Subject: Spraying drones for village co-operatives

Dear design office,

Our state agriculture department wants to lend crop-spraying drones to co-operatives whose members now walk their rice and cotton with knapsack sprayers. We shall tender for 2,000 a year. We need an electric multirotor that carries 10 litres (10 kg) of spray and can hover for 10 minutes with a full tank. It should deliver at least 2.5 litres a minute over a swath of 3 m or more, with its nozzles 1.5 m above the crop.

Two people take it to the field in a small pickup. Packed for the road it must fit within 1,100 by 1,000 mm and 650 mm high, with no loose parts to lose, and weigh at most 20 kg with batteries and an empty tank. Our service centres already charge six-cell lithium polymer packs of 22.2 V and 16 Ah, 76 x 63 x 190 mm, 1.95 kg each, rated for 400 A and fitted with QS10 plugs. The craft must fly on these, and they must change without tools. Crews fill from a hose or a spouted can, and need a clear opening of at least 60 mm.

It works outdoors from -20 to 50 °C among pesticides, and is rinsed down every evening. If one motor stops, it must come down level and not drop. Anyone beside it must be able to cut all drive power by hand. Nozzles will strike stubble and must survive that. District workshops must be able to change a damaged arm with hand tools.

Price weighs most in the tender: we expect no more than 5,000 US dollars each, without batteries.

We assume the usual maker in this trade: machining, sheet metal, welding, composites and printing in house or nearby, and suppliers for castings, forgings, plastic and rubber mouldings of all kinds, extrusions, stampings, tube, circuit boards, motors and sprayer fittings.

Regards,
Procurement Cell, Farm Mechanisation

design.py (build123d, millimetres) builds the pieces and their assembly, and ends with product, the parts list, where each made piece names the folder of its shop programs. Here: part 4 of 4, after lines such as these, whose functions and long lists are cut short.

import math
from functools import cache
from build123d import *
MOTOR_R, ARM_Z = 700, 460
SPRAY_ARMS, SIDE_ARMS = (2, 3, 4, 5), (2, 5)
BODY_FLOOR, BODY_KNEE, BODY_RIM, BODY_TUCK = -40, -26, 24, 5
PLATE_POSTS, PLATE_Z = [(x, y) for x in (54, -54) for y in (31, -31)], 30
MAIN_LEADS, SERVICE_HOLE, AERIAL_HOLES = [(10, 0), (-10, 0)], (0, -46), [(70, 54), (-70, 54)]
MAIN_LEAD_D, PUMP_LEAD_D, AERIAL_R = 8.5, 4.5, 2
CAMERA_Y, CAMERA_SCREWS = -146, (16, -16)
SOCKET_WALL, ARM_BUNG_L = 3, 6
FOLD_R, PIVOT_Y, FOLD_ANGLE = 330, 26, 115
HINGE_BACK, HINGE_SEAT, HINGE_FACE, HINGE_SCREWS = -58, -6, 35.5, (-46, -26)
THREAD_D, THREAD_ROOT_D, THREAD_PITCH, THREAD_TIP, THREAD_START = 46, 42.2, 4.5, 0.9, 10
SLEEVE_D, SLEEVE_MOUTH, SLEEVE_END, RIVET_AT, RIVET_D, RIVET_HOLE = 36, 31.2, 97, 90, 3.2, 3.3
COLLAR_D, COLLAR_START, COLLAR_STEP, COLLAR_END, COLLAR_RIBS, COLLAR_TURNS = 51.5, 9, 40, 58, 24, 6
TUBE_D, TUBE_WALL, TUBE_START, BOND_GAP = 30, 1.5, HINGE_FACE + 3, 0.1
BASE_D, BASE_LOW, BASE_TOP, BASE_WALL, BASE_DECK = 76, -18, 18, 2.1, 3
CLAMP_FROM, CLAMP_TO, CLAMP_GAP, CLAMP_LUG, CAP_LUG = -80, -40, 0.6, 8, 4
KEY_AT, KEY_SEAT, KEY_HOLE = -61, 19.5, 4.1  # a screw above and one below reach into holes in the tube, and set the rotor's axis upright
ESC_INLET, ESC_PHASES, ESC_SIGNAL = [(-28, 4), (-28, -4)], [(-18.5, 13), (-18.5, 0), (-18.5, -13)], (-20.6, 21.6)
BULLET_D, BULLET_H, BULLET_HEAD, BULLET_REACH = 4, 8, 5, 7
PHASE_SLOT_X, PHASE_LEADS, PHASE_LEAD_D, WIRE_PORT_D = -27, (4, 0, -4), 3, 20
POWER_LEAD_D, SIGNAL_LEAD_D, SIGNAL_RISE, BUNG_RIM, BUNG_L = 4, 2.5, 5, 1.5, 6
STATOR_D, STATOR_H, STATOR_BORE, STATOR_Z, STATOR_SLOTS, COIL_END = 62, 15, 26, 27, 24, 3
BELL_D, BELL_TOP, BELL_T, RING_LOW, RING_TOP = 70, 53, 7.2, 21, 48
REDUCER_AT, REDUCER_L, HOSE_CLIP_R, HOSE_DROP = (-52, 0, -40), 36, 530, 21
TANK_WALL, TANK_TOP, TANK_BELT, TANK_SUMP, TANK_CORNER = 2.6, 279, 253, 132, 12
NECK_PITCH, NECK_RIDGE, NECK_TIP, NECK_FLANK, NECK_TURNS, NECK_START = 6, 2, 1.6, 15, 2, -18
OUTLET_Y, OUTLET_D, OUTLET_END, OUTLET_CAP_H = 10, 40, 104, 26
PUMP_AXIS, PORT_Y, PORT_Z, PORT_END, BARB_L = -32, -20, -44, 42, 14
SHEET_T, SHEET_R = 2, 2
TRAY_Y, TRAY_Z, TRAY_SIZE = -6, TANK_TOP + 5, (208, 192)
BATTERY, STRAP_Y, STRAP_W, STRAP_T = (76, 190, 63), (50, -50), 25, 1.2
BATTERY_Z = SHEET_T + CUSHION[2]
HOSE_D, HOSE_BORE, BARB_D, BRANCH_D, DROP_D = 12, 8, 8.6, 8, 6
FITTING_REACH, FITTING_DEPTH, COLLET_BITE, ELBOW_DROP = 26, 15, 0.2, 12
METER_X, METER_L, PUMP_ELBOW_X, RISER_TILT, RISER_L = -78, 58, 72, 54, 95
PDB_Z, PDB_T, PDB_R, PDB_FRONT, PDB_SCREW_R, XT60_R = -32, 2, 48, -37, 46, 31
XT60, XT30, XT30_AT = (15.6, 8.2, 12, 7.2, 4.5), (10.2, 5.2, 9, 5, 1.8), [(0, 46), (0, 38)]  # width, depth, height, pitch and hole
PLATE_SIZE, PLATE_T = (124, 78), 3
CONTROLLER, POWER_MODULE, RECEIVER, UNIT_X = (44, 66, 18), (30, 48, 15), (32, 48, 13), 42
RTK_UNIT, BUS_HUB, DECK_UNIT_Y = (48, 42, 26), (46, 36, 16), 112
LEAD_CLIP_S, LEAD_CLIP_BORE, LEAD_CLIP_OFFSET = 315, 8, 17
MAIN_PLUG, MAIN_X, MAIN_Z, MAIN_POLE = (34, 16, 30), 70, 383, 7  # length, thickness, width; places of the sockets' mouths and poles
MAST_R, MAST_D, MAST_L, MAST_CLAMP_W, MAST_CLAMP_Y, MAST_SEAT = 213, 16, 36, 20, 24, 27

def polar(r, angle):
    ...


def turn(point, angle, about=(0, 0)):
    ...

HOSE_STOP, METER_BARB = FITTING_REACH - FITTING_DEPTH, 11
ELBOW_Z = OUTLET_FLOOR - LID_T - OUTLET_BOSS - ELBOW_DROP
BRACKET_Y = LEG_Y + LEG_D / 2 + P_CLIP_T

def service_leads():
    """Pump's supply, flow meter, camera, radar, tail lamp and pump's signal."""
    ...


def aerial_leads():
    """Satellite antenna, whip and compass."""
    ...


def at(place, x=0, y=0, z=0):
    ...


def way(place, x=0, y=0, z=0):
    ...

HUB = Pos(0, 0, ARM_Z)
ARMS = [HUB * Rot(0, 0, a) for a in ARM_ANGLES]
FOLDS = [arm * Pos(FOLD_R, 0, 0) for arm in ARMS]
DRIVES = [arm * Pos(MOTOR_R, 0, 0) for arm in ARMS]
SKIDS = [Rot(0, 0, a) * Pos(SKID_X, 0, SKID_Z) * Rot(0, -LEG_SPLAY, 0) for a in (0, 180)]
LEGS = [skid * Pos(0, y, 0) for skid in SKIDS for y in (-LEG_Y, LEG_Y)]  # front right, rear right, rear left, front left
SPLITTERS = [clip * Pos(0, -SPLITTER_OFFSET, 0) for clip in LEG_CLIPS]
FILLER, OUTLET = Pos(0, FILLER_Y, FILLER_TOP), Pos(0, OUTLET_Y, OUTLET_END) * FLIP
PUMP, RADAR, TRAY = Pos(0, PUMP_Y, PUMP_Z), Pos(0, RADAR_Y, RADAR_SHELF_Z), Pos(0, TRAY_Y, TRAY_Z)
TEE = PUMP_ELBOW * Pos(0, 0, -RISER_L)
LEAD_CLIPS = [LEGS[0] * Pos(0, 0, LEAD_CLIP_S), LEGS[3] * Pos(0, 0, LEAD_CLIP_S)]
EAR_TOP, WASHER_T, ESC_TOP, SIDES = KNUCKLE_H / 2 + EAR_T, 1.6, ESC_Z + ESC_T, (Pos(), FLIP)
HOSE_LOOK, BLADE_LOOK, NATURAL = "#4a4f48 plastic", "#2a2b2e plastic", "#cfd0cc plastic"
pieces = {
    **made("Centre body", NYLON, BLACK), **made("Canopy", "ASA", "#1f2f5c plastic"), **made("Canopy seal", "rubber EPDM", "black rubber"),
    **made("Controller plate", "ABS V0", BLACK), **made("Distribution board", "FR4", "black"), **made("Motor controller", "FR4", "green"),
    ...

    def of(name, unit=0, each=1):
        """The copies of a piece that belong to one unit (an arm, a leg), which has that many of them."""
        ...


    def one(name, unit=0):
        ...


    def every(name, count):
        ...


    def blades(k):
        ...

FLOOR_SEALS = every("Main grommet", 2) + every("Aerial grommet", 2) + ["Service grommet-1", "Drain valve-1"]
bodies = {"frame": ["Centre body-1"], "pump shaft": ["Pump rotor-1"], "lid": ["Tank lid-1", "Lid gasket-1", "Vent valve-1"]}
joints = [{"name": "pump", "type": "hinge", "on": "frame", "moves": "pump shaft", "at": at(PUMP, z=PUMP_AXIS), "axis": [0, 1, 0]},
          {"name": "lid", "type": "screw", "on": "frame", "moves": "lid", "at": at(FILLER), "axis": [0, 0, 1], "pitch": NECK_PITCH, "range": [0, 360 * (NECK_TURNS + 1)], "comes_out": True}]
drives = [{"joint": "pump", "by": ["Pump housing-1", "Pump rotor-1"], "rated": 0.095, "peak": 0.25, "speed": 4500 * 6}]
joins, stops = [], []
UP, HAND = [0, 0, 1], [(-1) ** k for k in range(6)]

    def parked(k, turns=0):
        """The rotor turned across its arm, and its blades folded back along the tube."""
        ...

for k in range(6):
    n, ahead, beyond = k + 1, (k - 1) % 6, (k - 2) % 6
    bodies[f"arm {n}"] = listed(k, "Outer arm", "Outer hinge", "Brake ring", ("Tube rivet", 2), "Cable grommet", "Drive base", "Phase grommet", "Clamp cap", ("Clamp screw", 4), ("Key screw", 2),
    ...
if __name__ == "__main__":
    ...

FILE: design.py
    for j, k in enumerate(SPRAY_ARMS):
        joins += [[one("Drop rod", j), one("Rod root", j), "press"], [one("Ear clamp", j), one("Rod root", j), "crimp"], [one("Nozzle body", j), one("Drop rod", j), "press"],
                  [one("Nozzle ear clamp", j), one("Nozzle body", j), "crimp"], [one("Arm hose clip", j), one("Outer arm", k), "clamp"],
                  [one("Drop hose", j), one("Nozzle body", j), "press"], [one("Drop hose", j), one("Hose reducer", j), "press"]]
    for j in range(4):
        joins += [[one("Tee clamp", j), one("Leg", j), "clamp"], [one("Tank clamp", j), one("Leg", j), "clamp"], [one("Skid sleeve", j), one("Skid", j // 2), "press"], [one("Skid plug", j), one("Skid", j // 2), "press"],
                  [one("Mast clamp", j), one("Inner arm", SIDE_ARMS[j // 2]), "clamp"], [one("Mast insert", j), one("Mast clamp", j), "press"], [one("Battery pad", j), "Battery plate-1", "glue"]]
    for j in range(2):
        joins += [[one("P-clip", j), one("Leg", j + 1), "clamp"], [one("Leg hose clip", j), one("Leg", j + 1), "clamp"], [one("Leg hose clip", j), one("Y splitter", j), "clamp"],
                  [one("Auxiliary socket", j), "Distribution board-1", "solder"], [one("Auxiliary plug", j), one("Auxiliary socket", j), "press"],
                  [one("Lead clip", j), one("Leg", 3 * j), "clamp"], [one("Battery plug", j), one("Main socket", j), "press"]]
        joins += [[one("Battery strap", j), other, "tie"] for other in ("Battery plate-1", "Battery-1", "Battery-2")]  # drawn tight by its buckle
    # All inserts are pushed in hot, and their knurls melt into the plastic
    joins += [[copy, "Centre body-1", "press"] for copy in every("Canopy insert", 6) + every("Plate insert", 4) + FLOOR_SEALS]
    joins += [[copy, "Tank-1", "press"] for copy in every("Ledge insert", 4) + every("Tank insert", 10)]
    joins += [["Lid gasket-1", "Tank lid-1", "press"], ["Vent valve-1", "Tank lid-1", "press"], ["Outlet gasket-1", "Outlet cap-1", "press"], ["Filler strainer-1", "Filler neck-1", "rests"]]
    joins += [[name + " neck-1", "Tank-1", "weld"] for name in ("Filler", "Outlet")]  # spin-welded

    joins += [[name + "-1", "Controller plate-1", "glue"] for name in ("Flight controller", "Power module", "Radio receiver")]  # these and the next by adhesive tape
    joins += [[name + "-1", "Centre body-1", "glue"] for name in ("Satellite receiver", "Bus hub", "Tail lamp", "Canopy seal")]
    LINE = ["Outlet elbow", "Outlet hose", "Flow meter", "Suction hose", "Pump housing", "Pump hose", "Union elbow", "Pressure hose", "Reducing tee"]
    joins += [[a + "-1", b + "-1", "press"] for a, b in zip(LINE, LINE[1:])] + [["Hose ear clamp-1", "Pump hose-1", "crimp"], ["Outlet filter-1", "Outlet cap-1", "press"]]

    # ------------------------------------------------------------ Cables and hoses
    # 44.4 V (50.4 V full), 80 A in hover and 300 A with all six drives at their peak: two 6S 16 Ah 25C packs (400 A), each with its own anti-spark plug.
    #   A link behind the two sockets puts them in series, and 6 AWG leads go on to the distribution board. Unplugged, each pack slides out to the rear, under the plug bracket.
    #   The craft is disarmed by radio; pulling either plug cuts every drive. Each pack's own board guards it; the drives have no fuse, which
    #   could drop the craft, and pump and power module have 5 A each on the distribution board. Both kinds of board are conformally coated.
    # Each motor, 13 A in hover and 50 A peak from the battery (23 and 57 A in the phases; 43 and 109 N of thrust): a 12 AWG pair from its XT60 socket to its controller board,
    #   three phase leads that plug into that board, and a signal lead from one of the flight controller's six motor ports. The controller limits its own current, and sends
    #   current and temperature back on that lead. It estimates the rotor's angle; there is no encoder or brake. Its 12 V (gates, nose lamp) and 3.3 V are made on the board.
    # Pump, 44.4 V 1.5 A: from the inner XT30 socket. The flight controller's pump port starts, doses and stops it by pulse width, from the radio and the flow meter.
    # 5 V 3 A from the power module (outer XT30 socket): flight controller, and through it flow meter, tail lamp and radio receiver, which feeds the camera.
    # 12 V 3 A from the power module: bus hub, and through it the height radar and both compasses; satellite receiver. Four coaxial leads go to the antennas.
    #   The compasses sit in the satellite antennas, up on the masts and out of the main leads' field; each has a CAN lead to the hub

    def cable(d, finish, *route):
        """A route is points, or (body, point); each point's direction follows from its neighbours."""
        route = [p if isinstance(p[0], str) else ("frame", p) for p in route]
        spots = [Vector(*p) for _, p in route]
        legs = [(b - a).normalized() for a, b in zip(spots, spots[1:])]
        heads = [legs[0]] + [(a + b).normalized() for a, b in zip(legs, legs[1:])] + [legs[-1]]
        for end, step in ((0, 1), (-1, -1)):
            heads[end + step] = heads[end]
        return {"d": d, "finish": finish, "through": [[body, list(p), [round(v, 3) for v in head]] for (body, p), head in zip(route, heads)]}

    def on_arm(k, *points):
        """Points in an arm's own frame; those beyond the fold move with the outer arm."""
        return [(f"arm {k + 1}" if p[0] > FOLD_R + HINGE_FACE else "frame", at(ARMS[k], *p)) for p in points]

    def in_drive(k, *points):
        return on_arm(k, *[(MOTOR_R + x, y, z) for x, y, z in points])

    def in_hub(*points):
        return [at(HUB, *p) for p in points]

    def through_arm(y, z, start):
        """From the well to the drive. Three loose turns in the outer tube give 65 mm of slack; the fold draws out 45.
        Up to the turns the leads share a braided sleeve, which guards them in the fold and pushes them back."""
        straight = [75, FOLD_R + HINGE_SEAT - ARM_BUNG_L, FOLD_R + HINGE_SEAT, FOLD_R + TUBE_START, FOLD_R + SLEEVE_END]
        turns = [(FOLD_R + SLEEVE_END + 22 + 14 * n, *polar(9, start + 90 * n)) for n in range(13)]
        return [(x, y, z) for x in straight] + turns + [(MOTOR_R + x, y, z) for x in (KEY_AT, CLAMP_TO - BUNG_RIM, CLAMP_TO + BUNG_L)]

    RED, DARK, SIGNAL = "#b3231c rubber", "black rubber", "#3c3d40 rubber"
    PLUG_TOP, PORT_LEVEL, PHASE_Z = PDB_Z + PDB_T + XT60[2] * 1.9, PLATE_Z + PLATE_T + 8, ESC_TOP + BULLET_H + BULLET_HEAD / 2
    cables = []
    # In each drive all six leads lie in a wide loop, clear of the shaft's end screw, so that cover and board can be lowered 60 mm to reach the plugs
    POWER_LOOP = [(-26, 5, -2), (-2.5, 9, -3.5), (4, 19, 2), (-2.5, 29, 8), (-16, 29, 9), (-27, 12, 2)]
    SIGNAL_LOOP = [(-29, 1.5, 3.5), (-18.5, 8, 1.5), (-8.5, 11.5, 4), (7, 24.5, 8.5), (2, 33, 11), (-12, 28, 12.5), (-18, 21, 5)]
    OUTER_LOOP = [(3, 16, -5.5), (21.5, 20, -7), (28.5, 12, -2.5), (23.5, 3, 0), (1.5, 4.5, -2), (-21, 3.5, 3.5)]
    MIDDLE_LOOP = [(1, -3, -5), (20, -13, -8), (30, -7, -4.5), (27.5, 2, 2.5), (11, 5, 3), (-3, 0, 1), (-22, 0, 4.5)]
    PHASE_LOOPS = [OUTER_LOOP, MIDDLE_LOOP, [(x, -y, z) for x, y, z in OUTER_LOOP]]
    for k in range(6):
        for (x, y), colour in zip(ESC_INLET, (RED, DARK)):
            s = math.copysign(1, y)
            loop = [*[(along, s * across, z) for along, across, z in POWER_LOOP], (x, y, ESC_TOP + 0.5), (x, y, ESC_TOP)]
            cables.append(cable(POWER_LEAD_D, colour, *on_arm(k, (XT60_R, y, PLUG_TOP), (XT60_R, y, PLUG_TOP + 0.5), (XT60_R + 13, y, PLUG_TOP + 12.5), *through_arm(y, 0, 90 - s * 90)), *in_drive(k, *loop)))
        side, pin = (-1 if k < 3 else 1), (4, 0, -4, -4, 0, 4)[k]
        loop = [*SIGNAL_LOOP, (*ESC_SIGNAL, ESC_TOP + 6), (*ESC_SIGNAL, ESC_TOP + 4)]
        cables.append(cable(SIGNAL_LEAD_D, SIGNAL, *in_hub((pin, side * 31, PORT_LEVEL), (pin, side * 38, PORT_LEVEL), (pin, side * 48, PLATE_Z), (pin, side * 38, 20)),
                            *on_arm(k, (28, 0, 16), (48, 0, 7.5), *through_arm(0, SIGNAL_RISE, 90)), *in_drive(k, *loop)))
        for (x, y), bow, hole in zip(ESC_PHASES, PHASE_LOOPS, PHASE_LEADS):
            loop = [(x + BULLET_REACH, y, PHASE_Z), (x + BULLET_REACH + 2, y, PHASE_Z), *bow]
            cables.append(cable(PHASE_LEAD_D, DARK, *in_drive(k, *loop, (PHASE_SLOT_X, hole, BASE_TOP - BASE_DECK - 1.5), (PHASE_SLOT_X, hole, STATOR_Z - COIL_END))))

    lead_y, socket_end, plug_end, pack_end = BRACKET_Y + SHEET_T + MAIN_PLUG[1] / 2, MAIN_X - MAIN_PLUG[0], MAIN_X + MAIN_PLUG[0] - 6, TRAY_Y + BATTERY[1] / 2
    upper_pole, lower_pole, pack_z = MAIN_Z + MAIN_POLE, MAIN_Z - MAIN_POLE, TRAY_Z + BATTERY_Z + BATTERY[2] - 18
    for (x, y), s, colours in zip(MAIN_LEADS, (1, -1), ((RED, DARK), (DARK, RED))):
        cables.append(cable(MAIN_LEAD_D, colours[0], (s * socket_end, lead_y, upper_pole), (s * (socket_end - 0.5), lead_y, upper_pole), (x, lead_y - 26, upper_pole), (x, y + 27, upper_pole),
                            *in_hub((x, y, BODY_FLOOR - 2), (x, y, PDB_Z + PDB_T))))
        for colour, out, z, wide in zip(colours, (50, 62), (upper_pole, lower_pole), (10, 0)):
            cables.append(cable(MAIN_LEAD_D, colour, (s * out, pack_end, pack_z), (s * out, pack_end + 14, pack_z), (s * (96 + wide / 2), 138 + wide, pack_z + 10 + wide / 2),
                                (s * (130 + wide), 116 + wide / 2, z - 10), (s * (plug_end + 3), lead_y, z), (s * plug_end, lead_y, z)))
    cables.append(cable(MAIN_LEAD_D, RED, *[(x, lead_y, lower_pole) for x in (socket_end, 0, -socket_end)]))

    DRIP_LOOP = [(0, 8), (0, -2), (0, -15), (5, -27), (24, -38)]  # reach and height from a hole in the floor

    def through_floor(x, y, heading):
        """Straight down through a grommet, then in a wide bend toward the heading."""
        return [(*turn((x + reach, y), heading, (x, y)), BODY_FLOOR + z) for reach, z in DRIP_LOOP]

    def down_the_well(n, heading):
        x, y = (a + b for a, b in zip(SERVICE_HOLE, service_leads()[n][1]))
        return in_hub((x, y, 12), *through_floor(x, y, heading))

    def down_the_leg(j, x=0, y=0):
        """Through the clip on a front leg, clear of the packs' way out."""
        return [at(LEAD_CLIPS[j], x, y - LEAD_CLIP_OFFSET, z) for z in (30, 6, -6, -25)]

    def to_the_pump(shift):
        run = [(-166, -26, 232), (-158, -8, 180), (-122, 32, 154), (-84, 84, 138), (-56, 150, 140), (-28, 182, 146)]
        return [(x - shift, y + shift / 2, z - shift / 2) for x, y, z in run] + [at(PUMP, 1 + shift, 62, PUMP_AXIS + 10), at(PUMP, 1 + shift, 56, PUMP_AXIS + 10)]

    aux_top = PDB_Z + PDB_T + XT30[2] * 1.9
    cables += [
        cable(PUMP_LEAD_D, DARK, *in_hub((*XT30_AT[1], aux_top), (*XT30_AT[1], 0), (0, 10, 20), (-3, -26, 22)), *down_the_well(0, 180)[1:], (-92, -44, 380), *down_the_leg(1, 1.6), *to_the_pump(0)),
        cable(SIGNAL_LEAD_D, SIGNAL, *in_hub((8, -31, PORT_LEVEL), (8, -38, PORT_LEVEL), (4, -46, PLATE_Z)), *down_the_well(5, 165), (-92, -38, 380), *down_the_leg(1, -1.7, -1.4), *to_the_pump(3.5)),
        cable(SIGNAL_LEAD_D, SIGNAL, *in_hub((-12, -31, PORT_LEVEL), (-12, -38, PORT_LEVEL), (-7, -48, PLATE_Z)), *down_the_well(1, 185), (-92, -49, 383), *down_the_leg(1, -1.7, 1.4),
              (-168, -32, 232), (-158, -18, 176), (-112, -4, 140), (METER_X, OUTLET_Y - 6, ELBOW_Z + 20), (METER_X, OUTLET_Y - 6, ELBOW_Z + 13)),
        cable(SIGNAL_LEAD_D, SIGNAL, *in_hub((-5, 16 - DECK_UNIT_Y, 16), (-5, -88, 16), (0, -66, 31)), *down_the_well(3, 330), (88, -82, 382), *down_the_leg(0),
              (168, -100, 236), (146, -140, 192), (92, -164, 158), (20, -160, 140), at(RADAR, 0, 44, -14), at(RADAR, 0, 40, -14)),
        cable(SIGNAL_LEAD_D, SIGNAL, *in_hub((-UNIT_X, -22, PORT_LEVEL), (-UNIT_X, -36, PORT_LEVEL), (-18, -56, 36)), *down_the_well(2, 270), *in_hub((0, CAMERA_Y + 20, -52), (0, CAMERA_Y + 10, -52))),
        cable(SIGNAL_LEAD_D, SIGNAL, *in_hub((12, -31, PORT_LEVEL), (12, -38, PORT_LEVEL), (8, -48, PLATE_Z)), *down_the_well(4, 45), *in_hub((28, 4, -70), (24, 50, -50), (0, -CAMERA_Y - 16, -45), (0, -CAMERA_Y - 6, -45))),
        cable(4, RED, *in_hub((*XT30_AT[0], aux_top), (*XT30_AT[0], 24), (18, 50, 42), (UNIT_X, 32, PORT_LEVEL), (UNIT_X, 22, PORT_LEVEL))),
        cable(3, RED, *in_hub((UNIT_X - 6, 22, PORT_LEVEL), (UNIT_X - 6, 32, PORT_LEVEL), (24, 45, PORT_LEVEL), (12, 35, PORT_LEVEL), (12, 31, PORT_LEVEL))),
        cable(3, SIGNAL, *in_hub((6 - UNIT_X, 22, PORT_LEVEL), (6 - UNIT_X, 32, PORT_LEVEL), (-24, 45, PORT_LEVEL), (-12, 35, PORT_LEVEL), (-12, 31, PORT_LEVEL))),
        cable(3, RED, *in_hub((UNIT_X + 6, -22, PORT_LEVEL), (UNIT_X + 6, -36, PORT_LEVEL), (20, -64, 33), (11, -88, 17), (11, 16 - DECK_UNIT_Y, 17))),
        cable(3, SIGNAL, *in_hub((-8, -31, PORT_LEVEL), (-8, -42, PORT_LEVEL), (-10, -66, 33), (-11, -88, 17), (-11, 16 - DECK_UNIT_Y, 17))),
        cable(2, RED, *in_hub((UNIT_X + 6, 22, PORT_LEVEL), (UNIT_X + 6, 34, PORT_LEVEL), (30, 60, 38), (13, 88, 21), (13, DECK_UNIT_Y - 19, 21))),
        cable(2, RED, *in_hub((9 - UNIT_X, 22, PORT_LEVEL + 1), (9 - UNIT_X, 29, PORT_LEVEL + 1), (-24, 40, PORT_LEVEL + 1), (-14, 34, PORT_LEVEL + 1), (-14, 31, PORT_LEVEL + 1))),
        cable(3, SIGNAL, *in_hub((8, 31, PORT_LEVEL), (8, 42, PORT_LEVEL), (2, 66, 33), (0, 86, 21), (0, DECK_UNIT_Y - 19, 21))),
    ]
    for x, y in AERIAL_HOLES:
        s = math.copysign(1, x)
        coax, whip_lead, compass = ([(s * 165, 30 + shift, -46), (s * 125, 22 + shift, -74), *through_floor(x + s * dx, y + dy, 270 + s * 50)[::-1], *[(x + s * dx, y + dy, z) for z in (0, 18)]]
                                    for (dx, dy), shift in zip(aerial_leads(), (3, -3, 0)))
        down_the_mast = lambda shift: [(s * (MAST_R - 9), shift, 68), (s * (MAST_R - 12), shift, 68), (s * (MAST_R - 28), 10 + shift, 48), (s * 188, 26 + shift, 0)]
        cables.append(cable(SIGNAL_LEAD_D, SIGNAL, *in_hub(*down_the_mast(1.5), *coax, (s * 56, 66, 33), (s * 20, 74, 30), (s * 8, 88, 21), (s * 8, DECK_UNIT_Y - 19, 21))))
        cables.append(cable(SIGNAL_LEAD_D, SIGNAL, *in_hub((s * (MAST_R - 5), 0, -32), (s * (MAST_R - 12), 0, -32), *whip_lead, (s * 66, 56, 34), (s * 10 - UNIT_X, 52, 45), (s * 2 - UNIT_X - 4, 34, PORT_LEVEL), (s * 2 - UNIT_X - 4, 22, PORT_LEVEL))))
        cables.append(cable(SIGNAL_LEAD_D, SIGNAL, *in_hub(*down_the_mast(-1.5), *compass, (s * 72, 44, 33), (s * 72, 10, 36), (s * 68, -42, 36), (3 + s * 12, -66, 44), (3 + s * 2, -88, 17), (3 + s * 2, 16 - DECK_UNIT_Y, 17))))

    slack = [[(135, 4, 88), (168, 12, 150), (178, 30, 220)], [(-20, 2, 56), (-125, 0, 46), (-215, 0, 62), (-262, 5, 120), (-268, 15, 195), (-215, 35, 238)]]
    for j, (s, loop) in enumerate(zip((1, -1), slack)):
        cables.append(cable(BRANCH_D, HOSE_LOOK, at(TEE, s * HOSE_STOP), at(TEE, s * (FITTING_REACH + 2)), *loop, at(SPLITTERS[j], z=-45), at(SPLITTERS[j], z=-6)))
    for j, k in enumerate(SPRAY_ARMS):
        s, side_arm = (1 if k > 3 else -1), k in SIDE_ARMS
        splitter_at, port = SPLITTERS[0 if s > 0 else 1], s * (-7.5 if side_arm else 7.5)
        lead = [(s * 123, 31, 403), (s * 176, 11, 415), (s * 239, 10, 421)] if side_arm else [(s * 132, 49, 394), (s * 136, 66, 413), (s * 140, 93, 420), (s * 135, 118, 420), at(ARMS[k], 225, 0, -34)]
        cables.append(cable(BRANCH_D, HOSE_LOOK, at(splitter_at, port, 0, 20), at(splitter_at, port, 0, 34), *lead,
                            *on_arm(k, (280, 0, -26), (FOLD_R + 10, 0, -33), (FOLD_R + RIVET_AT, 0, -31), (HOSE_CLIP_R - 30, 0, -HOSE_DROP), (HOSE_CLIP_R, 0, -HOSE_DROP), (HOSE_CLIP_R + 20, 0, -HOSE_DROP)),
                            *in_drive(k, (REDUCER_AT[0] - 22, 0, REDUCER_AT[2]), (REDUCER_AT[0] - 4, 0, REDUCER_AT[2]))))

    # ------------------------------------------------------------ Order of assembly

    def put(copies, source=None, travel=25, **more):
        return {"put": [copies] if isinstance(copies, str) else copies, **({"from": list(source), "travel": travel} if source else {}), **more}

    def group(name, steps, *args, **more):
        return [{"group": name, "steps": steps}, put("@" + name, *args, **more)]

    # Leads and thin hoses go in with the pieces that they end on, and have no steps of their own
    BELOW = [0, 0, -1]
    order = [put("Centre body-1"), put(every("Canopy insert", 6) + every("Plate insert", 4), UP), put(FLOOR_SEALS, UP, 80)]
    order += group("distribution", [put("Distribution board-1"), put(every("Drive socket", 6) + every("Auxiliary socket", 2), UP)], UP, 80) + [put(every("Board self-tapper", 4), UP, 80)]
    order += [put(every("Leg mount", 4), BELOW), put(every("Mount screw", 16), BELOW)]
    for j, place in enumerate(LEGS):
        order += [put(one("Leg", j), way(place, z=-1), 50), put(one("Leg bolt", j), way(place, y=1), 40), put(one("Leg nut", j), way(place, y=-1))]
    order += group("tank", [
        put("Tank-1"), put("Filler neck-1", UP), put("Outlet neck-1", BELOW), put(every("Ledge insert", 4) + every("Tank insert", 6), BELOW), put(every("Tank insert", 10)[6:], UP),
        *group("outlet", [put("Outlet cap-1"), put("Outlet gasket-1", UP), put("Outlet filter-1", UP)], BELOW, 50, lead=NECK_PITCH, at=at(OUTLET)), put("Outlet elbow-1", BELOW),
        put(["Pump housing-1", "Pump rotor-1"], BELOW, 40), put(every("Pump washer", 4), BELOW, 70), put(every("Pump screw", 4), BELOW, 70),
        *group("radar", [put("Radar bracket-1"), put("Height radar-1", BELOW), put(every("Radar screw", 4), UP)], BELOW, 60), put(every("Radar bracket screw", 2), BELOW, 80),
        put("Battery plate-1", UP), put(every("Battery plate washer", 4), UP), put(every("Battery plate screw", 4), UP), put(every("Battery pad", 4), UP), put("Filler strainer-1", UP, 80),
        *group("lid", [put("Tank lid-1"), put("Lid gasket-1", BELOW, 45), put("Vent valve-1", UP)], UP, 45, lead=NECK_PITCH, at=at(FILLER))], BELOW, 300)
    for j, place in enumerate(LEGS):
        order += [put(one("Tank clamp", j), way(place, z=-1), 250), put(one("Tank washer", j), BELOW), put(one("Tank bolt", j), BELOW),
                  put(of("Tank clamp bolt", j, 2), way(place, y=1)), put(of("Tank clamp nut", j, 2), way(place, y=-1))]
    for j, place in enumerate(SKIDS):
        ends = [way(place, y=side) for side in (-1, 1)]
        order += group(f"skid {j + 1}", [put(one("Skid", j)), *[put(tee_copy, end, 210) for tee_copy, end in zip(of("Tee clamp", j, 2), ends)], put(of("Skid bolt", j, 2), way(place, 1), 40), put(of("Skid nut", j, 2), way(place, -1)),
                                         *[put(copy, end, 160) for name in ("Skid sleeve", "Skid plug") for copy, end in zip(of(name, j, 2), ends)]], way(place, z=-1), 50)
        order += [put(of("Tee bolt", j, 2), way(place, 1)), put(of("Tee nut", j, 2), way(place, -1))]
    for k in range(6):
        out, inward = way(ARMS[k], 1), way(ARMS[k], -1)
        bearing = [[one("Bearing outer ring", 2 * k + j), one("Bearing inner ring", 2 * k + j)] for j in (0, 1)]
        motor = [put(one("Stator carrier", k)), put(bearing[0], BELOW), put(one("Bearing spacer", k), UP), put(one("Bearing spring", k), UP), put(bearing[1], UP), put(one("Stator", k), UP),
                 *group(f"bell {k + 1}", [put(one("Rotor bell", k)), put(one("Rotor shaft", k), UP, 40), put(one("Magnet ring", k), BELOW, 40)], UP, 40),
                 put(one("Shaft washer", k), BELOW), put(one("Shaft screw", k), BELOW)]
        controller = [put(one("Drive cover", k)), put(one("Drive seal", k), UP), put(one("Thermal pad", k), UP),
                      *group(f"board {k + 1}", [put(one("Motor controller", k)), put(of("Phase socket", k, 3), UP)], UP), put(of("Board screw", k, 3), UP), put(of("Phase plug", k, 3), UP)]
        drive = [put(one("Drive base", k)), put(one("Phase grommet", k), BELOW, 45), *group(f"motor {k + 1}", motor, UP), put(of("Carrier screw", k, 4), BELOW, 45), put(one("Lamp lens", k), BELOW),
                 *group(f"controller {k + 1}", controller, BELOW), put(of("Cover screw", k, 4), BELOW), put(one("Cable grommet", k), inward, 50)]
        outer = [put(one("Outer hinge", k)), put(one("Brake ring", k), out, 60), put(one("Outer arm", k), out, 60)]
        rivets, keys = of("Tube rivet", k, 2), of("Key screw", k, 2)
        arm = [put(one("Inner arm", k)), put(one("Arm grommet", k), out), put(one("Inner hinge", k), out, 60), put(of("Hinge screw", k, 4)[:2], UP), put(of("Hinge screw", k, 4)[2:], BELOW),
               put(one("Arm clip", k), way(ARMS[k], y=-1)), put(one("Clip bolt", k), UP, 40), put(one("Clip nut", k), BELOW),
               *group(f"outer arm {k + 1}", outer, out, 45), put(one("Pivot bolt", k), UP, 50), put(one("Pivot nut", k), BELOW),
               put(one("Lock collar", k), path=[[40 * v for v in out], [310 * v for v in out]], lead=THREAD_PITCH, at=at(FOLDS[k])), put(rivets[0], UP), put(rivets[1], BELOW),
               *group(f"drive {k + 1}", drive, out, 50), put(one("Clamp cap", k), UP, 70), put(keys[0], UP), put(keys[1], BELOW), put(of("Clamp screw", k, 4), UP), put(one("Arm boot", k), inward, 130)]
        order += group(f"arm {k + 1}", arm, out, 120) + [put(of("Arm screw", k, 3), UP)]
    order.append(put(every("Drive plug", 6) + every("Auxiliary plug", 2), UP, 60))
    for j, k in enumerate(SPRAY_ARMS):
        # The hose is threaded down the rod and pushed into the nozzle's collet in the open; then the nozzle goes onto the rod
        order += group(f"rod {j + 1}", [put(one("Drop rod", j)), put(one("Rod root", j), UP, 30), put(one("Ear clamp", j), BELOW, 130), put(one("Drop hose", j), in_place="threaded"),
                                        *group(f"nozzle {j + 1}", [put(one("Nozzle body", j)), put(one("Nozzle ear clamp", j), UP)], BELOW), put(one("Fan tip", j), BELOW), put(one("Nozzle cap", j), BELOW)], BELOW)
        order += [put(of("Rod spacer", j, 2), BELOW), put(of("Rod screw", j, 2), BELOW), put(one("Arm hose clip", j), BELOW, 40), put(one("Hose reducer", j), way(ARMS[k], -1))]
    order += [put("Outlet hose-1", [-1, 0, 0]), put("Flow meter-1", [-1, 0, 0]), put("Suction hose-1", [-1, 0, 0]), put("Pump hose-1", [1, 0, 0]), put("Hose ear clamp-1", [1, 0, 0], 40), put("Union elbow-1", [1, 0, 0]),
              put("Pressure hose-1", way(TEE, z=-1)), put("Reducing tee-1", way(TEE, z=-1)),
              put(every("Leg hose clip", 2), [0, -1, 0], 40), put(every("Y splitter", 2), [0, -1, 0], 30), put(every("P-clip", 2), [0, 1, 0], 40),
              put(one("Lead clip", 0), [0, -1, 0], 40), put(one("Lead clip", 1), [0, 1, 0], 40),
              *group("main plug", [put("Plug bracket-1"), put(every("Main socket", 2), [0, 1, 0]), put(every("Socket screw", 4), [0, -1, 0])], [0, 1, 0], 120),
              put(every("P-clip screw", 2), [0, 1, 0]), put(every("P-clip nut", 2), [0, -1, 0])]
    for j in range(2):
        upper, lower = of("Mast clamp", j, 2)
        order += group(f"mast saddle {j + 1}", [put(upper), put(one("Mast insert", 2 * j), UP)], UP) + group(f"whip saddle {j + 1}", [put(lower), put(one("Mast insert", 2 * j + 1), BELOW)], BELOW)
    order += [put(every("Mast clamp screw", 4)[::2], UP), put(every("Mast clamp screw", 4)[1::2], BELOW), put(every("Antenna mast", 2), UP), put(every("Satellite antenna", 2), UP), put(every("Whip antenna", 2), BELOW),
              put(["Camera-1", "Tail lamp-1"], BELOW), put(every("Camera self-tapper", 2), BELOW), put("Controller plate-1", UP), put(every("Plate screw", 4), UP),
              put([name + "-1" for name in ("Flight controller", "Power module", "Radio receiver", "Satellite receiver", "Bus hub")], UP, 40),
              put("Canopy seal-1", UP), put("Canopy-1", UP, 110), put(every("Canopy washer", 6), UP, 40), put(every("Canopy screw", 6), UP, 40),
              put(every("Blade holder", 6), UP), put(every("Holder screw", 24), UP), put(every("Wave washer", 12), UP)]
    for n, wing in enumerate(b for k in range(6) for b in blades(k)):
        order += group(f"blade {n + 1}", [put(wing), put(one("Blade bush", n), UP)], UP)
    order += [put(every("Nylon washer", 12), UP), put(every("Blade keeper", 6), UP), put(every("Keeper washer", 12), UP), put(every("Blade screw", 12), UP)]
    order += [put(pack, [0, 1, 0], 260) for pack in every("Battery", 2)] + [put(every("Battery strap", 2), in_place="threaded")]
    order += [put(one("Battery plug", j), path=[[side * 14, 0, 0], [0, 40, 0]]) for j, side in enumerate((1, -1))]

    def all_six(joint, value):
        return {f"{joint} {k + 1}": value for k in range(6)}

    stowed = {name: value for k in range(6) for name, value in parked(k, 5).items()}
    product = {
        "name": "Crop spraying hexacopter drone",
        "yearly": 2000,
        "pieces": pieces, "bodies": bodies, "joins": joins, "joints": joints, "stops": stops, "drives": drives, "cables": cables, "order": order,
        "balances": True,
        "tools": [{"on": "Tank-1", "at": [0, OUTLET_Y, TANK_SUMP], "payload_kg": 10}],
        "carries": [{"on": ["Tank-1"], "newtons": 100}],
        "show": [{"move": {**all_six("rotor", 1440), "pump": 2880}, "seconds": 3, "steady": True},
                 {"move": {name: value for name, value in stowed.items() if name.startswith("rotor")}, "seconds": 1},
                 {"move": {**{name: value for name, value in stowed.items() if name.startswith("blade")}, **all_six("collar", 360 * COLLAR_TURNS)}, "seconds": 1},
                 {"move": all_six("fold", FOLD_ANGLE), "seconds": 1.5}],
        "spec": {
            "grams": 14500,
            "volts": 44.4, "watts": 3500, "run_hours": 0.17, "use": "outdoor", "celsius": [-20, 50],
            "loads": [{"on": "Rotor bell-1", "newtons": 109, "way": UP, "at": at(DRIVES[0], z=BELL_TOP)}],  # one rotor's greatest thrust
            "flows": [{"of": "water", "bar": 5, "in": [0, OUTLET_Y, OUTLET_END - 8], "out": at(TEE, HOSE_STOP + 4), "bore": 5}],  # as far as the tee; it goes on to the four tips
        },
    }
